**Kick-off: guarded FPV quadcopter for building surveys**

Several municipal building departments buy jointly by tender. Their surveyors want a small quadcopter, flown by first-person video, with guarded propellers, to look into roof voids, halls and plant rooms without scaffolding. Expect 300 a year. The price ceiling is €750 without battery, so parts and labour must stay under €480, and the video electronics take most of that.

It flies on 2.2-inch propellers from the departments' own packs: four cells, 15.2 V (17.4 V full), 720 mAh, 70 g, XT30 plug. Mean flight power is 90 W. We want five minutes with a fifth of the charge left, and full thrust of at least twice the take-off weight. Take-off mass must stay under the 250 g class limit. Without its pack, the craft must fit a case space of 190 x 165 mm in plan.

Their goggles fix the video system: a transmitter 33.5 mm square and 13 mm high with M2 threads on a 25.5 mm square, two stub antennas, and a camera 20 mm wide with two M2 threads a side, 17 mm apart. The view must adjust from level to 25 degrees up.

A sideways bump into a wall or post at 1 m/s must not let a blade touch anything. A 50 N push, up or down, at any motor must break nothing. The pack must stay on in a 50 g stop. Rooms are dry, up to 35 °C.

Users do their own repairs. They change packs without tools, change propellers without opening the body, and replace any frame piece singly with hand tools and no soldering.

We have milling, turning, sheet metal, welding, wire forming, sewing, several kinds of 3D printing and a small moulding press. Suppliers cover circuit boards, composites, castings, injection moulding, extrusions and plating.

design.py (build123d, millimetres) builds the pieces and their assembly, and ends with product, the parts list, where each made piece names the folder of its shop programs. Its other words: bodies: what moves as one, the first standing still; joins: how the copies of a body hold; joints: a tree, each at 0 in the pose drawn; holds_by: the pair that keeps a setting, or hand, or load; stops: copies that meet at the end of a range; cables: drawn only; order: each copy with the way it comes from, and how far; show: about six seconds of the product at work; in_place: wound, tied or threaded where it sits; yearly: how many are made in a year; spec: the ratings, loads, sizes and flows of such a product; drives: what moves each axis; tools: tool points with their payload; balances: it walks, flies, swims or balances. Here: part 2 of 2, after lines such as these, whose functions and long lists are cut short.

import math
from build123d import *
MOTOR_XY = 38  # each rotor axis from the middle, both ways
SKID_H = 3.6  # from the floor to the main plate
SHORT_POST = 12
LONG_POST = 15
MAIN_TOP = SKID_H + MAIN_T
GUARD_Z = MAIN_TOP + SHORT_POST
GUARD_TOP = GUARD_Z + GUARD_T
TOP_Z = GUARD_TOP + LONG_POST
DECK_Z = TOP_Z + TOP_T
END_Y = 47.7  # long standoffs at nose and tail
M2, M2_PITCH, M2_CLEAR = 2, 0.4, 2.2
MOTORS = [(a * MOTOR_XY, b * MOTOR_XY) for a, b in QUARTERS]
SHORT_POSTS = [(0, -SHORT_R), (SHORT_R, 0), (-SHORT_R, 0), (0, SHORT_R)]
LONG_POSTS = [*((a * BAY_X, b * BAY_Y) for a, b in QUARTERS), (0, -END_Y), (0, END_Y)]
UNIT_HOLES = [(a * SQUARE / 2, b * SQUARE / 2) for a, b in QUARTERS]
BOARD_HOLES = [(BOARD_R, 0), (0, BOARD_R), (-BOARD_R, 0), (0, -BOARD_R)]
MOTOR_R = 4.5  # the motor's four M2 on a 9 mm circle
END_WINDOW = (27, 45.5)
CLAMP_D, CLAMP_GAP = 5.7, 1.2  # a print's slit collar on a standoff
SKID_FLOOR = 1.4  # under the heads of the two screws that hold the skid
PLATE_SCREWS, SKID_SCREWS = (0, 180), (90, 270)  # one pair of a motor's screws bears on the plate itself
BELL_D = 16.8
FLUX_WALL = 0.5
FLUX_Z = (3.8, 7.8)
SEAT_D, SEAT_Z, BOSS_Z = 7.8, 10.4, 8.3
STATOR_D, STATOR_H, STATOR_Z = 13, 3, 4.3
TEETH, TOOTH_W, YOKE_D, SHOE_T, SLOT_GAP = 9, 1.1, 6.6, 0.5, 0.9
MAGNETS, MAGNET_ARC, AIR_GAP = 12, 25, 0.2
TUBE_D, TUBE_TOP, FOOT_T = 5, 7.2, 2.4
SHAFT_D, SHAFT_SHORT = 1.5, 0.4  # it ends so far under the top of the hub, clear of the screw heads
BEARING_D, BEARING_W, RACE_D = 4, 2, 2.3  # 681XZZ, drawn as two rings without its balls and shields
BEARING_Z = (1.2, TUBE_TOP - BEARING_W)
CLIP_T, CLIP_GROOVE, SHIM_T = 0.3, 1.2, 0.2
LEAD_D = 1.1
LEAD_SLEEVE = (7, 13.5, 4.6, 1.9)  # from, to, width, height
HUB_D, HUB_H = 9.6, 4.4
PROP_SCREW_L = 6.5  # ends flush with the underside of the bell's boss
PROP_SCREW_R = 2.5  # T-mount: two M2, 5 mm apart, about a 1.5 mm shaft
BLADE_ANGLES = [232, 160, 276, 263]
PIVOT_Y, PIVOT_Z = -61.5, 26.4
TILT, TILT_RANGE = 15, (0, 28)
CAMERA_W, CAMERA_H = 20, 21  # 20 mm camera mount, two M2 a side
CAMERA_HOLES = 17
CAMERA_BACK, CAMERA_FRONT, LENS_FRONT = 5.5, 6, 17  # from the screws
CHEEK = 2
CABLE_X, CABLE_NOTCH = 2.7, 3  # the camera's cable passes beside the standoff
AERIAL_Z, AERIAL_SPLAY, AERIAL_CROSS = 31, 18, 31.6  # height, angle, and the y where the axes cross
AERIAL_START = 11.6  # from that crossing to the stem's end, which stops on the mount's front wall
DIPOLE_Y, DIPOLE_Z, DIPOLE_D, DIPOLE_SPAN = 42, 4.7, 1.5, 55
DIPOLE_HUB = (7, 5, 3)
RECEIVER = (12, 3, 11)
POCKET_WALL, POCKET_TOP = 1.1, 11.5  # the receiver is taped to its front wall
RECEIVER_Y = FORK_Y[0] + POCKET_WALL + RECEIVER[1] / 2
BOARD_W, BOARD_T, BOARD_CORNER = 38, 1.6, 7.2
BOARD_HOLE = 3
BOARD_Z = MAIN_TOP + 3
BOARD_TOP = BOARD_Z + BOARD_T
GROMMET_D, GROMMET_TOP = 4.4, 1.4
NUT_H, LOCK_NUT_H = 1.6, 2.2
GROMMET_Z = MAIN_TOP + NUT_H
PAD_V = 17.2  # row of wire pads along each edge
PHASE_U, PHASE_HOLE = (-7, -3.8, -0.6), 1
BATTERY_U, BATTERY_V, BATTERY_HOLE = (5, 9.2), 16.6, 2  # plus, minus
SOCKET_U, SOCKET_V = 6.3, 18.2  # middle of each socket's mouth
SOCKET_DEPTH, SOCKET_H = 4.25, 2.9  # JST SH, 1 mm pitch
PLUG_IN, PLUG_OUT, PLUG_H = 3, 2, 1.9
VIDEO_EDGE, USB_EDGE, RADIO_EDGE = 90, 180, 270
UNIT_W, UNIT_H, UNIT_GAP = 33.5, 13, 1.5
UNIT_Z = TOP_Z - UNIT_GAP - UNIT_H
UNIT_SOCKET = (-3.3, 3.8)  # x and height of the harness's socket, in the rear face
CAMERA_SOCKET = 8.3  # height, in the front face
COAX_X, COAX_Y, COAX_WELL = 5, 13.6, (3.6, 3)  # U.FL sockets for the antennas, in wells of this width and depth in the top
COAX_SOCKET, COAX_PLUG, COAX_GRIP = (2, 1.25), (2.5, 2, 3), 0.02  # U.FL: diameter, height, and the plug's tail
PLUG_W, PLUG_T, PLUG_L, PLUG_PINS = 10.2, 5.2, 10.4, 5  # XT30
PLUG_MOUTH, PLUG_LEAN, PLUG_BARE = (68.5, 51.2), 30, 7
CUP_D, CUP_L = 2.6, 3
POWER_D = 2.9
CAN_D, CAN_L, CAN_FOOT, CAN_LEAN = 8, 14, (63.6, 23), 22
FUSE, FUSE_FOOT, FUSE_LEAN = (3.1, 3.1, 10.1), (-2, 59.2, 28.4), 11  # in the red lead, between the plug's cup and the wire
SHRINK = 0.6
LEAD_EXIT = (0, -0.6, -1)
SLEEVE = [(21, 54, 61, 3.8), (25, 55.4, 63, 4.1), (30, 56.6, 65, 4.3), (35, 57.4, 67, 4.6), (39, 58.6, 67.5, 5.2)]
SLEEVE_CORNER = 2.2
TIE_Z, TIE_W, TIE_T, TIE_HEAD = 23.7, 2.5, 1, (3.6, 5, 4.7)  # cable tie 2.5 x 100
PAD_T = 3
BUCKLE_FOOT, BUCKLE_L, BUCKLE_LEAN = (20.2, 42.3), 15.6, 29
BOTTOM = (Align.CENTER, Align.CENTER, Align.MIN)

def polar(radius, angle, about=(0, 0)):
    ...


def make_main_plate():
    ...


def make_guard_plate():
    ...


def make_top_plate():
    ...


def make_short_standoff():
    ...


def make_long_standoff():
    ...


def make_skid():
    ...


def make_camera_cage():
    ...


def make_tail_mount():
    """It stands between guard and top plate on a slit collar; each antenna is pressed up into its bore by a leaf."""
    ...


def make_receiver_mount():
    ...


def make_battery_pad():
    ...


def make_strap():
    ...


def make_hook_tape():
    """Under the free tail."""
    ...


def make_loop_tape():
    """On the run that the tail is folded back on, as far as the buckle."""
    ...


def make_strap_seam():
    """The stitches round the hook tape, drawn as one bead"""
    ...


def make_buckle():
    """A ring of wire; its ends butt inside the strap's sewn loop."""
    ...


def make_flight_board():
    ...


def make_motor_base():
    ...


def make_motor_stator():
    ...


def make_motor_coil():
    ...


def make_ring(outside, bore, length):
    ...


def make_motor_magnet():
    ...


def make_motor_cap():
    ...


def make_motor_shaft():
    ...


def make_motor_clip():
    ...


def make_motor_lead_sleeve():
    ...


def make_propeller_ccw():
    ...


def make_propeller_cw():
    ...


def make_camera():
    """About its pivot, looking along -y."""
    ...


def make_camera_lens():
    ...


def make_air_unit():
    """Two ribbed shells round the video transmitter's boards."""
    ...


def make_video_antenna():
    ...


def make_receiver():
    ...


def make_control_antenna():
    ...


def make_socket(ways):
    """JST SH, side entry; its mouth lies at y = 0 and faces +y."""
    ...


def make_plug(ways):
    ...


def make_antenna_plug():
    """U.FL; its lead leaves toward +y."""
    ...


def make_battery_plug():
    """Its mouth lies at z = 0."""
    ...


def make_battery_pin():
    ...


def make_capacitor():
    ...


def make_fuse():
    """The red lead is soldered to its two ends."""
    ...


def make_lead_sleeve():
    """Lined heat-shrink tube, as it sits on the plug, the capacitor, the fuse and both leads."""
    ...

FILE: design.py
def sleeved_lead(side):
    """The way of a battery lead from the back of the plug to just below the sleeve."""
    return [(PLUG_AT * Pos(side * PLUG_PINS / 2, 0, -depth)).position for depth in (PLUG_L - 0.5, PLUG_L + CUP_L)] + [Vector(side * 1.8, 59.9, 31), Vector(side * 1.7, 57, 20.2)]


def make_cable_tie():
    """Round the tail mount's collar and the lead's sleeve. It keeps the sleeve's foot hooked under the saddle, which takes the pull of unplugging."""
    _, front, _, half = SLEEVE[1]
    shoulder, pod = (SLEEVE_CORNER - half, front + SLEEVE_CORNER), (0, CAN_FOOT[0] + (TIE_Z + TIE_W - CAN_FOOT[1]) * math.tan(math.radians(CAN_LEAN)))
    with BuildPart() as tie:
        for more, mode in ((TIE_T, Mode.ADD), (0, Mode.SUBTRACT)):
            extrude(taut([((0, END_Y), CLAMP_D / 2 + more), ((-shoulder[0], shoulder[1]), SLEEVE_CORNER + more), (pod, CAN_D / 2 + SHRINK + more), (shoulder, SLEEVE_CORNER + more)]), TIE_W, dir=(0, 0, 1), mode=mode)
        flank = math.degrees(math.atan2(half - CLAMP_D / 2, shoulder[1] - END_Y))
        with Locations(Pos((half + CLAMP_D / 2 + TIE_T) / 2, (END_Y + shoulder[1]) / 2, TIE_W / 2) * Rot(0, 0, -flank)):
            Box(*TIE_HEAD, align=(Align.MIN, Align.CENTER, Align.CENTER))  # its head lies under the tail mount
    return tie.part


def taut(rounds):
    """The outline of a band that is drawn anticlockwise round these circles (centre, radius)."""
    pairs = list(zip(rounds, rounds[1:] + rounds[:1]))
    normals = [math.degrees(math.atan2(b[1] - a[1], b[0] - a[0]) - math.acos((ra - rb) / math.dist(a, b))) for (a, ra), (b, rb) in pairs]
    with BuildSketch() as outline:
        with BuildLine():
            for k, ((a, ra), (b, rb)) in enumerate(pairs):
                CenterArc(a, ra, normals[k - 1], (normals[k] - normals[k - 1]) % 360)
                Line(polar(ra, normals[k], a), polar(rb, normals[k], b))
        make_face()
    return outline.sketch


def make_button_screw():
    """M2 x 8, to the pattern of ISO 7380."""
    with BuildPart() as screw:
        Cylinder(1.75, 1.3, align=BOTTOM)
        fillet(screw.edges().group_by(Axis.Z)[-1], 0.6)
        Cylinder(M2 / 2, 8, align=(Align.CENTER, Align.CENTER, Align.MAX))
        chamfer(screw.edges().group_by(Axis.Z)[0], 0.25)
        with BuildSketch(Plane.XY.offset(0.4)):
            RegularPolygon(0.65, 6, major_radius=False)
        extrude(amount=1, mode=Mode.SUBTRACT)
    return screw.part


def make_cap_screw(length):
    """ISO 4762 M2."""
    with BuildPart() as screw:
        Cylinder(1.9, 2, align=BOTTOM)
        chamfer(screw.edges().group_by(Axis.Z)[-1], 0.2)
        Cylinder(M2 / 2, length, align=(Align.CENTER, Align.CENTER, Align.MAX))
        chamfer(screw.edges().group_by(Axis.Z)[0], 0.25)
        with BuildSketch(Plane.XY.offset(0.9)):
            RegularPolygon(0.75, 6, major_radius=False)
        extrude(amount=2, mode=Mode.SUBTRACT)
    return screw.part


def make_nut(height):
    """M2; what stands above the hexagon is the collar of a nylon insert."""
    with BuildPart() as nut:
        with BuildSketch():
            RegularPolygon(2, 6, major_radius=False)
        extrude(amount=NUT_H)
        if height > NUT_H:
            with Locations((0, 0, NUT_H)):
                Cone(1.9, 1.6, height - NUT_H, align=BOTTOM)
        Hole(M2 / 2)
    return nut.part


def make_grommet():
    """As its two nuts squeeze it, a tenth under its free length."""
    with BuildPart() as grommet:
        Cylinder(GROMMET_D / 2, BOARD_TOP + GROMMET_TOP - GROMMET_Z, align=BOTTOM)
        with BuildSketch(Plane.XY.offset(BOARD_Z - GROMMET_Z)):
            Circle(GROMMET_D)
            Circle(BOARD_HOLE / 2, mode=Mode.SUBTRACT)
        extrude(amount=BOARD_T, mode=Mode.SUBTRACT)
        Hole(M2 / 2)
    return grommet.part


# Places
UP = Rot(180, 0, 0)  # a screw that goes in from below
ARM_AT = [Pos(x, y) * Rot(0, 0, math.degrees(math.atan2(y, x)) - 45) for x, y in MOTORS]
MOTOR_AT = [Pos(0, 0, MAIN_TOP) * arm for arm in ARM_AT]
ROTOR_AT = [Pos(x, y, MAIN_TOP) * Rot(0, 0, angle) for (x, y), angle in zip(MOTORS, BLADE_ANGLES)]
BOARD_AT = Pos(0, 0, BOARD_Z) * Rot(0, 0, 45)
CAMERA_AT = Pos(0, PIVOT_Y, PIVOT_Z) * Rot(-TILT, 0, 0)
AERIAL_AT = [Pos(0, AERIAL_CROSS, AERIAL_Z) * Rot(0, 0, -side * AERIAL_SPLAY) * Rot(-90, 0, 0) * Pos(0, 0, AERIAL_START) for side in (1, -1)]
PLUG_AT = Pos(0, *PLUG_MOUTH) * Rot(-PLUG_LEAN, 0, 0)
CAN_AT = Pos(0, *CAN_FOOT) * Rot(-CAN_LEAN, 0, 0)
FUSE_AT = Pos(*FUSE_FOOT) * Rot(-FUSE_LEAN, 0, 0)
SOCKET_AT = {edge: BOARD_AT * Rot(0, 0, edge) * Pos(SOCKET_U, SOCKET_V, BOARD_T) for edge in (VIDEO_EDGE, USB_EDGE, RADIO_EDGE)}
UNIT_PLUG_AT = Pos(UNIT_SOCKET[0], UNIT_W / 2, UNIT_Z + UNIT_SOCKET[1])
CAMERA_PLUG_AT = Pos(0, -UNIT_W / 2, UNIT_Z + CAMERA_SOCKET) * Rot(0, 0, 180)
COAX_AT = [Pos(x, COAX_Y, UNIT_Z + UNIT_H - COAX_WELL[1]) for x in (-COAX_X, COAX_X)]  # the two leads cross, which takes up their slack

if __name__ == "__main__":
    short_post, long_post, skid, ccw, cw = make_short_standoff(), make_long_standoff(), make_skid(), make_propeller_ccw(), make_propeller_cw()
    base, stator, coil, magnet, cap, shaft = make_motor_base(), make_motor_stator(), make_motor_coil(), make_motor_magnet(), make_motor_cap(), make_motor_shaft()
    outer_race, inner_race = make_ring(BEARING_D, RACE_D + 0.1, BEARING_W), make_ring(RACE_D, SHAFT_D, BEARING_W)
    flux_ring, shim = make_ring(BELL_D, BELL_D - 2 * FLUX_WALL, FLUX_Z[1] - FLUX_Z[0]), make_ring(RACE_D, SHAFT_D, SHIM_T)
    clip, lead_sleeve, antenna, pin = make_motor_clip(), make_motor_lead_sleeve(), make_video_antenna(), make_battery_pin()
    button, nut, lock_nut, grommet = make_button_screw(), make_nut(NUT_H), make_nut(LOCK_NUT_H), make_grommet()
    spacer, video_plug, antenna_plug = make_ring(4, M2_CLEAR, UNIT_GAP), make_plug(6), make_antenna_plug()
    screw = {length: make_cap_screw(length) for length in (4, 5, 6, PROP_SCREW_L, 12)}
    assembly = Compound(children=[
        Pos(0, 0, SKID_H) * make_main_plate(),  # Main plate-1
        Pos(0, 0, GUARD_Z) * make_guard_plate(),  # Guard plate-1
        Pos(0, 0, TOP_Z) * make_top_plate(),  # Top plate-1
        *[Pos(x, y, MAIN_TOP) * short_post for x, y in SHORT_POSTS],  # Short standoff
        *[Pos(x, y, GUARD_TOP) * long_post for x, y in LONG_POSTS],  # Long standoff
        *[Pos(x, y, GUARD_TOP) * screw[6] for x, y in SHORT_POSTS],  # Frame screw
        *[Pos(x, y, SKID_H) * UP * button for x, y in SHORT_POSTS],  # Button screw
        *[Pos(x, y, GUARD_Z) * UP * button for x, y in LONG_POSTS],  # Button screw
        *[Pos(x, y, DECK_Z) * button for x, y in LONG_POSTS],  # Button screw
        *[arm * skid for arm in ARM_AT],  # Skid
        *[arm * Pos(*polar(MOTOR_R, a), SKID_H - SKID_FLOOR) * UP * screw[6] for arm in ARM_AT for a in SKID_SCREWS],  # Skid screw
        *[arm * Pos(*polar(MOTOR_R, a), SKID_H) * UP * screw[5] for arm in ARM_AT for a in PLATE_SCREWS],  # Motor screw
        *[at * base for at in MOTOR_AT],  # Motor base
        *[at * Pos(0, 0, STATOR_Z) * stator for at in MOTOR_AT],  # Motor stator
        *[at * Pos(0, 0, STATOR_Z) * Rot(0, 0, k * 360 / TEETH) * coil for at in MOTOR_AT for k in range(TEETH)],  # Motor coil
        *[at * Pos(0, 0, z) * outer_race for at in MOTOR_AT for z in BEARING_Z],  # Motor bearing outer ring
        *[at * Rot(0, 0, 225) * lead_sleeve for at in MOTOR_AT],  # Motor lead sleeve
        *[at * Pos(0, 0, z) * inner_race for at in ROTOR_AT for z in BEARING_Z],  # Motor bearing inner ring
        *[at * shaft for at in ROTOR_AT],  # Motor shaft
        *[at * Pos(0, 0, BEARING_Z[0] - SHIM_T) * shim for at in ROTOR_AT],  # Motor shim
        *[at * Pos(0, 0, BEARING_Z[0] - SHIM_T - CLIP_T) * clip for at in ROTOR_AT],  # Motor clip
        *[at * Rot(0, 0, 180 * (k == 1)) * cap for k, at in enumerate(ROTOR_AT)],  # Motor bell cap
        *[at * Pos(0, 0, FLUX_Z[0]) * flux_ring for at in ROTOR_AT],  # Motor flux ring
        *[at * Pos(0, 0, STATOR_Z) * Rot(0, 0, k * 360 / MAGNETS) * magnet for at in ROTOR_AT for k in range(MAGNETS)],  # Motor magnet
        *[at * Pos(0, 0, SEAT_Z) * ccw for at in ROTOR_AT[::2]],  # Propeller CCW
        *[at * Pos(0, 0, SEAT_Z) * cw for at in ROTOR_AT[1::2]],  # Propeller CW
        *[at * Pos(0, side * PROP_SCREW_R, SEAT_Z + HUB_H) * screw[PROP_SCREW_L] for at in ROTOR_AT for side in (1, -1)],  # Propeller screw
        BOARD_AT * make_flight_board(),  # Flight board-1
        *[Pos(x, y, SKID_H) * UP * screw[12] for x, y in BOARD_HOLES],  # Board screw
        *[Pos(x, y, MAIN_TOP) * nut for x, y in BOARD_HOLES],  # Plate nut
        *[Pos(x, y, GROMMET_Z) * grommet for x, y in BOARD_HOLES],  # Grommet
        *[Pos(x, y, BOARD_TOP + GROMMET_TOP) * lock_nut for x, y in BOARD_HOLES],  # Board nut
        SOCKET_AT[VIDEO_EDGE] * make_socket(6),  # Video socket-1
        SOCKET_AT[USB_EDGE] * make_socket(4),  # USB socket-1
        SOCKET_AT[RADIO_EDGE] * make_socket(4),  # Receiver socket-1
        SOCKET_AT[VIDEO_EDGE] * Pos(0, 0, SOCKET_H / 2) * video_plug,  # Video plug-1
        UNIT_PLUG_AT * video_plug,  # Video plug-2
        SOCKET_AT[RADIO_EDGE] * Pos(0, 0, SOCKET_H / 2) * make_plug(4),  # Receiver plug-1
        Location() * make_receiver_mount(),  # Receiver mount-1
        Pos(0, RECEIVER_Y, SKID_H) * make_receiver(),  # Receiver-1
        Pos(0, DIPOLE_Y, DIPOLE_Z) * make_control_antenna(),  # Control antenna-1
        Location() * make_camera_cage(),  # Camera cage-1
        CAMERA_AT * make_camera(),  # Camera-1
        CAMERA_AT * Pos(0, 0, -CAMERA_HOLES / 2) * make_camera_lens(),  # Camera lens-1
        *[CAMERA_AT * Pos(side * (CAMERA_W / 2 + CHEEK), 0, z) * Rot(0, side * 90, 0) * screw[4] for z in (0, -CAMERA_HOLES) for side in (1, -1)],  # Camera screw
        Pos(0, 0, UNIT_Z) * make_air_unit(),  # Air unit-1
        *[Pos(x, y, TOP_Z - UNIT_GAP) * spacer for x, y in UNIT_HOLES],  # Air unit spacer
        *[Pos(x, y, DECK_Z) * button for x, y in UNIT_HOLES],  # Button screw
        CAMERA_PLUG_AT * make_plug(5),  # Camera plug-1
        *[at * antenna_plug for at in COAX_AT],  # Antenna plug
        Location() * make_tail_mount(),  # Tail mount-1
        *[at * antenna for at in AERIAL_AT],  # Video antenna
        PLUG_AT * make_battery_plug(),  # Battery plug-1
        *[PLUG_AT * Pos(side * PLUG_PINS / 2, 0) * pin for side in (-1, 1)],  # Battery plug pin
        CAN_AT * make_capacitor(),  # Capacitor-1
        FUSE_AT * make_fuse(),  # Fuse-1
        Location() * make_lead_sleeve(),  # Battery lead sleeve-1
        Pos(0, 0, TIE_Z) * make_cable_tie(),  # Cable tie-1
        Pos(0, 0, DECK_Z) * make_battery_pad(),  # Battery pad-1
        Location() * make_strap(),  # Battery strap-1
        Location() * make_hook_tape(),  # Hook tape-1
        Location() * make_loop_tape(),  # Loop tape-1
        Location() * make_strap_seam(),  # Strap seam-1
        Pos(BUCKLE_FOOT[0], 0, BUCKLE_FOOT[1]) * Rot(0, -90 - BUCKLE_LEAN, 0) * make_buckle(),  # Buckle-1
    ])


def copies(piece, count, first=1):
    return [f"{piece}-{k}" for k in range(first, first + count)]


def threads(*ends, male=False):
    return [{"male": male, "d": M2, "pitch": M2_PITCH, "from": list(a), "to": list(b)} for a, b in ends]


def spot(at, *point):
    return (at * Pos(*point)).position


def heading(at, *way):
    return spot(at, *way) - at.position


def cable(d, finish, *stations, end="frame"):
    """Stations are (point, direction); without a direction the cable runs smoothly from the station before to the one after."""
    points = [Vector(s[0]) for s in stations]
    ways = [Vector(s[1]) if len(s) > 1 else (points[k + 1] - points[k]).normalized() + (points[k] - points[k - 1]).normalized() for k, s in enumerate(stations)]
    bodies = ["frame"] * (len(points) - 1) + [end]
    return {"d": d, "finish": finish, "through": [[b, [round(v, 2) for v in p], [round(v, 3) for v in w.normalized()]] for b, p, w in zip(bodies, points, ways)]}


def motor_lead(k, phase):
    """From the motor's sleeve along the arm, and up onto its pad."""
    edge, side, lie = BOARD_AT * Rot(0, 0, 180 - 90 * k), (phase - 1) * (LEAD_D + 0.1), MAIN_TOP - BOARD_Z + LEAD_D / 2 + 0.15
    far, sway, inward = MOTOR_XY * math.sqrt(2), (1, 1.2, 0, 0)[k], heading(edge, 0, -1, 0)
    return cable(LEAD_D, "black rubber", (spot(edge, side, far - LEAD_SLEEVE[0], lie + 0.25), inward), (spot(edge, side, far - LEAD_SLEEVE[1] - 0.5, lie + 0.25), inward),
                 (spot(edge, side + sway, 32, lie + 0.1), inward), (spot(edge, PHASE_U[phase], BOARD_W / 2 + 0.3, BOARD_T + LEAD_D / 2 + 0.1), inward), (spot(edge, PHASE_U[phase], PAD_V, BOARD_T + LEAD_D / 2), inward))


def fuse_link():
    """From the red lead's cup in the plug to the top of its fuse."""
    cup, top = sleeved_lead(-1)[1], spot(FUSE_AT, -0.5, 0, FUSE[2])
    return cable(1.3, "tin", (cup, top - cup), (top, top - cup))


def battery_lead(side, finish, *way):
    """From its cup in the plug, or the red one from its fuse, through the sleeve and under the guard, onto its pad."""
    cup, *inside = sleeved_lead(side)[1:]
    start = [(cup, heading(PLUG_AT, 0, 0, -1)), (inside[0],)] if side > 0 else [(FUSE_AT.position, heading(FUSE_AT, 0, 0, -1))]
    return cable(POWER_D, finish, *start, (inside[1], LEAD_EXIT), *[(p,) for p in way],
                 (spot(BOARD_AT, BATTERY_U[side > 0], BATTERY_V, BOARD_T + POWER_D / 2), (0.4, -1, 0)))


def over_socket(edge, way):
    """A wire leaves its plug, and turns up and back over the socket."""
    at, low = SOCKET_AT[edge], SOCKET_H / 2
    return [(spot(at, way, PLUG_OUT, low), heading(at, 0, 1, 0)), (spot(at, way, PLUG_OUT + WIRE_TURN, low + WIRE_TURN), (0, 0, 1)), (spot(at, way, PLUG_OUT, low + 2 * WIRE_TURN), heading(at, 0, -1, 0))]


def video_wire(k):
    """Over the board and past the rear standoff, up through the guard's rear window, and forward into the air unit."""
    x, turn = -2.4 - k * WIRE_D, END_WINDOW[0] + 2
    return [*over_socket(VIDEO_EDGE, 2.5 - k), ((x, 14, WIRE_Z), (0, 1, 0)), ((x, turn - WIRE_TURN - 1, WIRE_Z), (0, 1, 0)), ((x + 0.7, turn, GUARD_Z + 1), ABOVE),
            ((x + 0.7, turn, GUARD_TOP + 1), ABOVE), (spot(UNIT_PLUG_AT, 2.5 - k, PLUG_OUT + 4, 0), (0, -1, 0)), (spot(UNIT_PLUG_AT, 2.5 - k, PLUG_OUT, 0), (0, -1, 0))]


WIRE_D, WIRE_TURN = 0.6, 2
WIRE_Z = BOARD_TOP + SOCKET_H / 2 + 2 * WIRE_TURN
VIDEO_WIRES = ["yellow plastic", "brown plastic", "grey plastic", "white plastic", "black rubber", "red plastic"]  # from pin 6: S.Bus, ground, RX, TX, ground, 9 V
RADIO_WIRES = [(3, "yellow plastic"), (2, "white plastic"), (1, "red plastic"), (4, "black rubber")]  # RX, TX, 4.5 V, ground, each with its pin: supply and ground lie as in the USB socket
ROTORS = ["front left rotor", "front right rotor", "rear right rotor", "rear left rotor"]
PROPELLERS = ["Propeller CCW-1", "Propeller CW-1", "Propeller CCW-2", "Propeller CW-2"]
FIXED_PARTS = {"Motor base": 1, "Motor stator": 1, "Motor coil": TEETH, "Motor bearing outer ring": 2, "Motor lead sleeve": 1}
TURNING_PARTS = {"Motor bearing inner ring": 2, "Motor shaft": 1, "Motor shim": 1, "Motor clip": 1, "Motor bell cap": 1, "Motor flux ring": 1, "Motor magnet": MAGNETS}
motor_parts = lambda parts, k: [c for piece, count in parts.items() for c in copies(piece, count, 1 + k * count)]
MOTOR = "brushless outrunner motor 1303, 6000 KV, 4S, 8 A peak, sensorless, shaft 1.5"
CAMERA = "digital FPV camera 20 mm, 1/1.3 inch sensor, 155 degree lens"
XT30 = "XT30 battery plug, male, 30 A peak"
PROPELLER = "three-blade propeller T2.2 x 1.6 x 3, 55.9 mm, T-mount, bore 1.5, polycarbonate"
LAMINATE = {"material": "FR4", "finish": "#38393b plastic"}
PRINT = "PA12"
ABOVE, BELOW = [0, 0, 1], [0, 0, -1]

product = {
    "name": "Osito 2.2 guarded FPV quadcopter drone",
    "yearly": 300,
    "pieces": {
        "Main plate": {"folder": "main_plate", **LAMINATE},
        "Guard plate": {"folder": "guard_plate", **LAMINATE},
        "Top plate": {"folder": "top_plate", **LAMINATE},
        "Short standoff": {"folder": "short_standoff", "material": "aluminium 6061-T6", "finish": "black anodised", "threads": threads(((0, 0, 0), (0, 0, SHORT_POST)))},
        "Long standoff": {"folder": "long_standoff", "material": "aluminium 6061-T6", "finish": "black anodised", "threads": threads(((0, 0, 0), (0, 0, LONG_POST)))},
        "Skid": {"folder": "skid", "material": PRINT, "finish": "#62c411 plastic"},
        "Receiver mount": {"folder": "receiver_mount", "material": PRINT, "finish": "#62c411 plastic"},
        "Camera cage": {"folder": "camera_cage", "material": PRINT, "finish": "#d81e14 plastic"},
        "Tail mount": {"folder": "tail_mount", "material": PRINT, "finish": "#d81e14 plastic"},
        "Battery pad": {"folder": "battery_pad", "material": "rubber CR", "finish": "#2c2c2e rubber"},
        "Battery strap": {"folder": "battery_strap", "material": "fabric", "finish": "black fabric"},  # nylon webbing
        "Buckle": {"folder": "buckle", "material": "stainless steel 304", "finish": "polished stainless steel"},  # hard-drawn wire
        "Flight board": {"folder": "flight_board", "material": "FR4", "finish": "black plastic"},
        "Propeller CCW": {"bought": f"{PROPELLER}, anticlockwise", "material": "PC", "finish": "#9b9c98 plastic", "grams": 0.7},
        "Propeller CW": {"bought": f"{PROPELLER}, clockwise", "material": "PC", "finish": "#9b9c98 plastic", "grams": 0.7},
        "Hook tape": {"bought": "sew-on hook tape, nylon, 15 wide", "material": "fabric", "finish": "black fabric", "grams": 0.2},
        "Loop tape": {"bought": "sew-on loop tape, nylon, 15 wide", "material": "fabric", "finish": "black fabric", "grams": 0.2},
        "Strap seam": {"bought": "bonded nylon sewing thread, Tex 45", "material": "fabric", "finish": "black fabric", "grams": 0.01},
        "Motor base": {"bought": MOTOR, "material": "aluminium 7075", "finish": "#c81e14 paint", "grams": 0.65, "threads": threads(*[((*polar(MOTOR_R, a), 0), (*polar(MOTOR_R, a), FOOT_T)) for a in range(0, 360, 90)])},
        "Motor stator": {"bought": MOTOR, "material": "electrical steel", "finish": "#5d7a45 paint", "grams": 1.3},  # a coated stack of laminations
        "Motor coil": {"bought": MOTOR, "material": "copper", "finish": "copper", "grams": 0.1},
        "Motor bearing outer ring": {"bought": MOTOR, "material": "bearing steel 100Cr6", "finish": "steel", "grams": 0.08},
        "Motor bearing inner ring": {"bought": MOTOR, "material": "bearing steel 100Cr6", "finish": "steel", "grams": 0.04},
        "Motor lead sleeve": {"bought": MOTOR, "material": "polyolefin", "finish": "black plastic", "grams": 0.03},
        "Motor shaft": {"bought": MOTOR, "material": "stainless steel 420", "finish": "steel", "grams": 0.2},
        "Motor shim": {"bought": MOTOR, "material": "brass", "finish": "brass", "grams": 0.004},

        "Motor clip": {"bought": MOTOR, "material": "spring steel", "finish": "blackened steel", "grams": 0.01},
        "Motor bell cap": {"bought": MOTOR, "material": "aluminium 7075", "finish": "#c81e14 paint", "grams": 0.65, "threads": threads(*[((0, y, SEAT_Z), (0, y, BOSS_Z)) for y in (PROP_SCREW_R, -PROP_SCREW_R)])},  # anodised
        "Motor flux ring": {"bought": MOTOR, "material": "steel", "finish": "#2a9fd8 paint", "grams": 0.8},
        "Motor magnet": {"bought": MOTOR, "material": "neodymium N52", "finish": "nickel", "grams": 0.085},
        "Camera": {"bought": CAMERA, "material": "aluminium", "finish": "#26272a paint", "grams": 15,
                   "threads": threads(*[((side * CAMERA_W / 2, 0, z), (side * (CAMERA_W / 2 - 3), 0, z)) for side in (1, -1) for z in (0, -CAMERA_HOLES)])},
        "Camera lens": {"bought": CAMERA, "material": "glass", "finish": "clear", "grams": 1},
        "Air unit": {"bought": "digital HD video transmitter, 7.4 to 26.4 V, 8 W, 25.5 mm mount", "material": "aluminium", "finish": "#303134 paint", "grams": 16,
                     "threads": threads(*[((x, y, UNIT_H), (x, y, 0)) for x, y in UNIT_HOLES])},
        "Video antenna": {"bought": "5.8 GHz stub antenna with coaxial lead", "material": "ABS", "finish": "#2b2b2c plastic", "grams": 2.1},
        "Receiver": {"bought": "2.4 GHz serial radio receiver, 5 V 0.1 A, sleeved", "material": "FR4", "finish": "black plastic", "grams": 1},
        "Control antenna": {"bought": "2.4 GHz T dipole antenna with coaxial lead", "material": "PVC", "finish": "black plastic", "grams": 0.7},
        "Battery plug": {"bought": XT30, "material": "PA6", "finish": "#e8a10c plastic", "grams": 0.35},
        "Battery plug pin": {"bought": XT30, "material": "brass", "finish": "gold", "grams": 0.3},
        "Capacitor": {"bought": "electrolytic capacitor 470 uF 25 V, low ESR, 8 x 14", "material": "aluminium", "finish": "black plastic", "grams": 1.3},
        "Fuse": {"bought": "surface-mount fuse 30 A, for 32 V DC or more, 10.1 x 3.1 x 3.1", "material": "ceramic", "finish": "white plastic", "grams": 0.3},
        "Battery lead sleeve": {"bought": "heat-shrink sleeve 12 mm, adhesive lined", "material": "polyolefin rubber", "finish": "#1e1c1c rubber", "grams": 1},
        "Cable tie": {"bought": "black UV-stable nylon cable tie, 2.5 wide, 100 long, 80 N", "material": "PA6", "finish": "black plastic", "grams": 0.2},
        "Video socket": {"bought": "JST SH socket, 6 ways, SM06B-SRSS-TB, 1 A", "material": "PA6", "finish": "white plastic", "grams": 0.1},
        "USB socket": {"bought": "JST SH socket, 4 ways, SM04B-SRSS-TB, 1 A", "material": "PA6", "finish": "white plastic", "grams": 0.07},
        "Receiver socket": {"bought": "JST SH socket, 4 ways, SM04B-SRSS-TB, 1 A", "material": "PA6", "finish": "white plastic", "grams": 0.07},
        "Video plug": {"bought": "JST SH plug, 6 ways, SHR-06V-S-B, 1 A", "material": "PA6", "finish": "white plastic", "grams": 0.07},
        "Receiver plug": {"bought": "JST SH plug, 4 ways, SHR-04V-S-B, 1 A", "material": "PA6", "finish": "white plastic", "grams": 0.05},
        "Camera plug": {"bought": "micro-coaxial plug, on the camera's lead", "material": "PA6", "finish": "black plastic", "grams": 0.06},
        "Antenna plug": {"bought": "U.FL coaxial plug, on the antenna's lead", "material": "phosphor bronze", "finish": "gold", "grams": 0.04},
        "Grommet": {"bought": "silicone board grommet M2, for a 3 mm hole", "material": "silicone", "finish": "yellow plastic", "grams": 0.07},
        "Plate nut": {"bought": "ISO4032 M2", "finish": "blackened steel"},
        "Board nut": {"bought": "ISO10511 M2", "finish": "blackened steel"},
        "Air unit spacer": {"bought": "round spacer M2 x 1.5, bore 2.2, outside 4, aluminium", "material": "aluminium", "finish": "black anodised", "grams": 0.04},
        "Button screw": {"bought": "button head socket screw M2 x 8, ISO 7380, nylon patch", "material": "steel", "finish": "blackened steel", "grams": 0.27, "threads": threads(((0, 0, 0), (0, 0, -8)), male=True)},
        "Frame screw": {"bought": "ISO4762 M2x6, nylon patch", "finish": "blackened steel"},
        "Motor screw": {"bought": "ISO4762 M2x5, nylon patch", "finish": "blackened steel"},
        "Skid screw": {"bought": "ISO4762 M2x6, nylon patch", "finish": "blackened steel"},
        "Propeller screw": {"bought": "T-mount propeller screw, socket cap M2 x 6.5, nylon patch", "material": "steel", "finish": "blackened steel", "grams": 0.3, "threads": threads(((0, 0, 0), (0, 0, -PROP_SCREW_L)), male=True)},
        "Board screw": {"bought": "ISO4762 M2x12", "finish": "blackened steel"},
        "Camera screw": {"bought": "socket cap screw M2 x 4, nylon patch", "material": "steel", "finish": "blackened steel", "grams": 0.24, "threads": threads(((0, 0, 0), (0, 0, -4)), male=True)},
    },
    "bodies": {
        "frame": ["Main plate-1"],
        **{rotor: [*motor_parts(TURNING_PARTS, k), PROPELLERS[k], *copies("Propeller screw", 2, 1 + 2 * k)] for k, rotor in enumerate(ROTORS)},
        "camera": ["Camera-1", "Camera lens-1", *copies("Camera screw", 4)],
    },
    "joins": [
        *[[socket, "Flight board-1", "solder"] for socket in ("Video socket-1", "USB socket-1", "Receiver socket-1")],
        ["Video plug-1", "Video socket-1", "press"], ["Video plug-2", "Air unit-1", "press"], ["Receiver plug-1", "Receiver socket-1", "press"],
        *[[plug, "Air unit-1", "press"] for plug in ("Camera plug-1", *copies("Antenna plug", 2))],
        ["Receiver-1", "Receiver mount-1", "glue"], ["Battery pad-1", "Top plate-1", "glue"],  # both by double-sided tape
        ["Control antenna-1", "Receiver mount-1", "snap"],
        # Push fits of 10 to 20 N: slit collars and leaves take up the interference
        ["Short standoff-4", "Receiver mount-1", "press"], ["Long standoff-5", "Camera cage-1", "press"], *[[copy, "Tail mount-1", "press"] for copy in ("Long standoff-6", *copies("Video antenna", 2))],
        ["Battery lead sleeve-1", "Battery plug-1", "glue"], ["Battery lead sleeve-1", "Capacitor-1", "glue"], ["Battery lead sleeve-1", "Fuse-1", "glue"],
        ["Cable tie-1", "Battery lead sleeve-1", "tie"], ["Cable tie-1", "Tail mount-1", "tie"],
        *[[copy, "Battery strap-1", "sew"] for copy in ("Hook tape-1", "Loop tape-1", "Strap seam-1")],
        ["Battery strap-1", "Top plate-1", "tie"],  # wound round the plate, through the buckle, and back on to its loop tape
    ],
    "joints": [
        *[{"name": rotor, "type": "hinge", "on": "frame", "moves": rotor, "at": [*MOTORS[k], MAIN_TOP + STATOR_Z], "axis": ABOVE} for k, rotor in enumerate(ROTORS)],
        {"name": "camera tilt", "type": "hinge", "on": "frame", "moves": "camera", "at": [0, PIVOT_Y, PIVOT_Z], "axis": [-1, 0, 0], "range": [a - TILT for a in TILT_RANGE], "holds_by": ["Camera screw-3", "Camera cage-1"]},
    ],
    "stops": [{"joint": "camera tilt", "at": a - TILT, "between": ["Camera screw-3", "Camera cage-1"]} for a in TILT_RANGE],
    # Direct drives: 1.6 mN m an ampere, so 5 mN m at 3 A and 12 at 7.5 A; 55,000 rpm under load
    "drives": [{"joint": rotor, "by": [f"Motor stator-{k + 1}", f"Motor flux ring-{k + 1}"], "rated": 0.005, "peak": 0.012, "speed": 330000} for k, rotor in enumerate(ROTORS)],
    "tools": [{"on": "Battery pad-1", "at": [0, 0, DECK_Z + PAD_T], "payload_kg": 0.07}],  # the 4S 720 mAh flight pack, which the pilot straps on
    "balances": True,  # it flies
    # Rails, all on the flight board:
    #   VBAT 15.2 V (17.4 V full), 15 A and 30 A in bursts: 4S pack, XT30 plug with 470 uF, 30 A fuse in the red lead, red and black 16 AWG leads, shunt, the four bridges.
    #   +9V 1 A: step-down from VBAT, by the six-wire harness for the air unit alone, which feeds camera and antennas by coaxial cables.
    #   +9V_GATE 0.02 A: a regulator of its own from VBAT, for the gate drivers.
    #   +4V5 0.3 A: by diodes from a 5 V step-down or from USB, for the receiver by its four-wire lead.   +3V3 0.05 A: from +4V5, for the flight processor and the gyro.
    #   +3V3_ESC 0.05 A: from the 5 V step-down alone, for the motors' processors, which so run only while their gate drivers have a supply.
    # Each motor has its own processor, gate driver, six 35 A transistors and three leads; its place is read from the back EMF, and it brakes by the bridge.
    # The motors stay locked from plugging in until the pilot arms them by a switch, which must be off at first.
    # There is no stop button: disarming or loss of the radio link stops the bridges, and the plug isolates the pack.
    # The fuse is there for a short alone: short of that, the processor reads the pack's voltage and current, and warns the pilot. The step-downs stop only under 10 V, when the pack is spent.
    # The coaxial leads are fast in camera, antennas and receiver, as they are sold.
    "cables": [
        *[motor_lead(k, phase) for k in range(4) for phase in range(3)],
        fuse_link(),
        battery_lead(-1, "red plastic", (-4.4, 49.5, 14), (-10.8, 38, 13.4), (-12.3, 27, 12.8)),
        battery_lead(1, "black rubber", (-1.4, 48, 13.6), (-7.8, 37.5, 13.4), (-9.1, 28, 13.2)),
        *[cable(0.6, "tin", (spot(CAN_AT, side * 1.75, -1.5, CAN_L), heading(CAN_AT, 0, -0.5, 1)), (spot(PLUG_AT, side * PLUG_PINS / 2, CUP_D / 2, -PLUG_L - 1), heading(PLUG_AT, 0, -1, 0.3))) for side in (-1, 1)],
        cable(1.7, "black rubber", (spot(CAMERA_PLUG_AT, 0, PLUG_OUT, 0), (0, -1, 0)), ((-2.6, -29, 27.2), (0, -1, 0)), ((0.8, -41, 27.6),), ((CABLE_X, -END_Y + 1, 28.2), (0.05, -1, 0)),
              (spot(CAMERA_AT, CABLE_X, CAMERA_BACK + 1.5, 2), heading(CAMERA_AT, 0, -1, -1)), end="camera"),
        *[cable(2, "black rubber", (at.position, heading(at, 0, 0, -1)), ((side * 2, 33.5, AERIAL_Z + 0.2 + side * 0.8),), ((-side * 1.6, 26, AERIAL_Z + 0.3 + side * 1.3),), (spot(plug, 0, COAX_PLUG[2], COAX_PLUG[1] / 2), (0, -1, 0)))
          for side, at, plug in zip((1, -1), AERIAL_AT, COAX_AT)],
        *[cable(WIRE_D, colour, *video_wire(k)) for k, colour in enumerate(VIDEO_WIRES[::-1])],
        *[cable(WIRE_D, colour, *over_socket(RADIO_EDGE, 2.5 - pin), ((4.4 + 0.7 * k, 21, WIRE_Z - 0.4), (0, 1, 0)), ((2.4 + k, RECEIVER_Y - RECEIVER[1] / 2, POCKET_TOP + 1.8), (0, 1, 0))) for k, (pin, colour) in enumerate(RADIO_WIRES)],
        cable(0.8, "black rubber", ((-3, RECEIVER_Y + RECEIVER[1] / 2, POCKET_TOP + 1.8), (0, 1, 0)), ((-2, 36, 10), (0.2, 0, -1)), ((0, DIPOLE_Y - 2.5, DIPOLE_Z + DIPOLE_HUB[2] / 2), (0.2, 1, -0.5))),
    ],
    "order": [
        {"put": ["Main plate-1"]},
        {"put": copies("Skid", 4), "from": BELOW, "travel": 8},
        *[step for k in range(4) for step in ({"put": motor_parts(FIXED_PARTS | TURNING_PARTS, k), "from": ABOVE, "travel": 10},
                                             {"put": [*copies("Motor screw", 2, 1 + 2 * k), *copies("Skid screw", 2, 1 + 2 * k)], "from": BELOW, "travel": 12})],
        {"put": copies("Board screw", 4), "from": BELOW, "travel": 15},
        {"put": copies("Plate nut", 4), "from": ABOVE, "travel": 12},
        {"group": "flight board", "steps": [
            {"put": ["Flight board-1"]},
            {"put": ["Video socket-1", "USB socket-1", "Receiver socket-1"], "from": ABOVE, "travel": 5},
            {"put": copies("Grommet", 4), "from": ABOVE, "travel": 8},
            {"put": ["Video plug-1"], "from": list(heading(SOCKET_AT[VIDEO_EDGE], 0, 1, 0)), "travel": 6},
            {"put": ["Receiver plug-1"], "from": list(heading(SOCKET_AT[RADIO_EDGE], 0, 1, 0)), "travel": 6}]},
        {"put": ["@flight board"], "from": ABOVE, "travel": 15},
        {"put": copies("Board nut", 4), "from": ABOVE, "travel": 6},
        {"group": "battery lead", "steps": [
            {"put": ["Battery plug-1", *copies("Battery plug pin", 2)]},
            {"put": ["Capacitor-1"], "from": [0, 1, 0], "travel": 10},
            {"put": ["Fuse-1"], "from": [0, -1, 0], "travel": 10},
            {"put": ["Battery lead sleeve-1"], "in_place": "threaded"}]},  # slid on and shrunk
        {"put": ["@battery lead"], "from": [0, 1, 0], "travel": 25},  # its wires are soldered in now, as are the motors', while the board lies open
        {"group": "radio", "steps": [{"put": ["Receiver mount-1"]}, {"put": ["Receiver-1"], "from": ABOVE, "travel": 12}, {"put": ["Control antenna-1"], "from": [0, 1, 0], "travel": 6}]},
        {"put": ["@radio"], "from": [0, 1, 0], "travel": 12},
        {"put": copies("Short standoff", 4), "from": ABOVE, "travel": 12},
        {"put": copies("Button screw", 4), "from": BELOW, "travel": 12},
        {"group": "guard", "steps": [
            {"put": ["Guard plate-1"]},
            {"put": ["Camera cage-1"], "from": [0, -1, 0], "travel": 35},
            {"put": copies("Long standoff", 6), "from": ABOVE, "travel": 20},
            {"put": copies("Button screw", 6, 5), "from": BELOW, "travel": 15},
            {"put": ["Camera-1", "Camera lens-1"], "from": [0, -1, 0], "travel": 30},
            {"put": ["Camera screw-1", "Camera screw-3"], "from": [1, 0, 0], "travel": 4.5},
            {"put": ["Camera screw-2", "Camera screw-4"], "from": [-1, 0, 0], "travel": 4.5}]},
        {"put": ["@guard"], "from": ABOVE, "travel": 20},
        {"put": copies("Frame screw", 4), "from": ABOVE, "travel": 10},
        {"put": ["Tail mount-1"], "from": ABOVE, "travel": 18},
        {"put": ["Cable tie-1"], "in_place": "tied"},
        *[{"put": [f"Video antenna-{k + 1}"], "from": list(heading(at, 0, 0, 1)), "travel": 25} for k, at in enumerate(AERIAL_AT)],
        # The air unit lies on the guard while its four leads are plugged in; its screws then draw it up to the top plate, which comes off again without it
        {"put": ["Air unit-1"], "from": ABOVE, "travel": 18},
        {"put": ["Video plug-2"], "from": [0, 1, 0], "travel": 5},
        {"put": ["Camera plug-1"], "from": [0, -1, 0], "travel": 5},
        {"put": copies("Antenna plug", 2), "from": ABOVE, "travel": 5},
        {"put": copies("Air unit spacer", 4), "from": ABOVE, "travel": 4},
        {"put": ["Top plate-1"], "from": ABOVE, "travel": 6},
        {"put": copies("Button screw", 10, 11), "from": ABOVE, "travel": 10},
        {"put": ["Battery pad-1"], "from": ABOVE, "travel": 5},
        {"put": ["Buckle-1"], "from": ABOVE, "travel": 10},  # buckle and tapes come sewn to the strap
        *[{"put": [copy], "in_place": "threaded"} for copy in ("Battery strap-1", "Loop tape-1", "Hook tape-1", "Strap seam-1")],
        {"put": PROPELLERS, "from": ABOVE, "travel": 8},
        {"put": copies("Propeller screw", 8), "from": ABOVE, "travel": 10},
    ],
    "show": [
        {"move": {"camera tilt": TILT_RANGE[0] - TILT}, "seconds": 0.7},
        {"move": {"camera tilt": TILT_RANGE[1] - TILT}, "seconds": 0.9},
        {"move": {rotor: (-1) ** k * 540 for k, rotor in enumerate(ROTORS)}, "seconds": 1.6, "steady": True},
        {"move": {rotor: (-1) ** k * 3600 for k, rotor in enumerate(ROTORS)}, "seconds": 3, "steady": True},
    ],
    "spec": {"grams": 135, "volts": 15.2, "watts": 90, "size": [145, 165, None]},
}
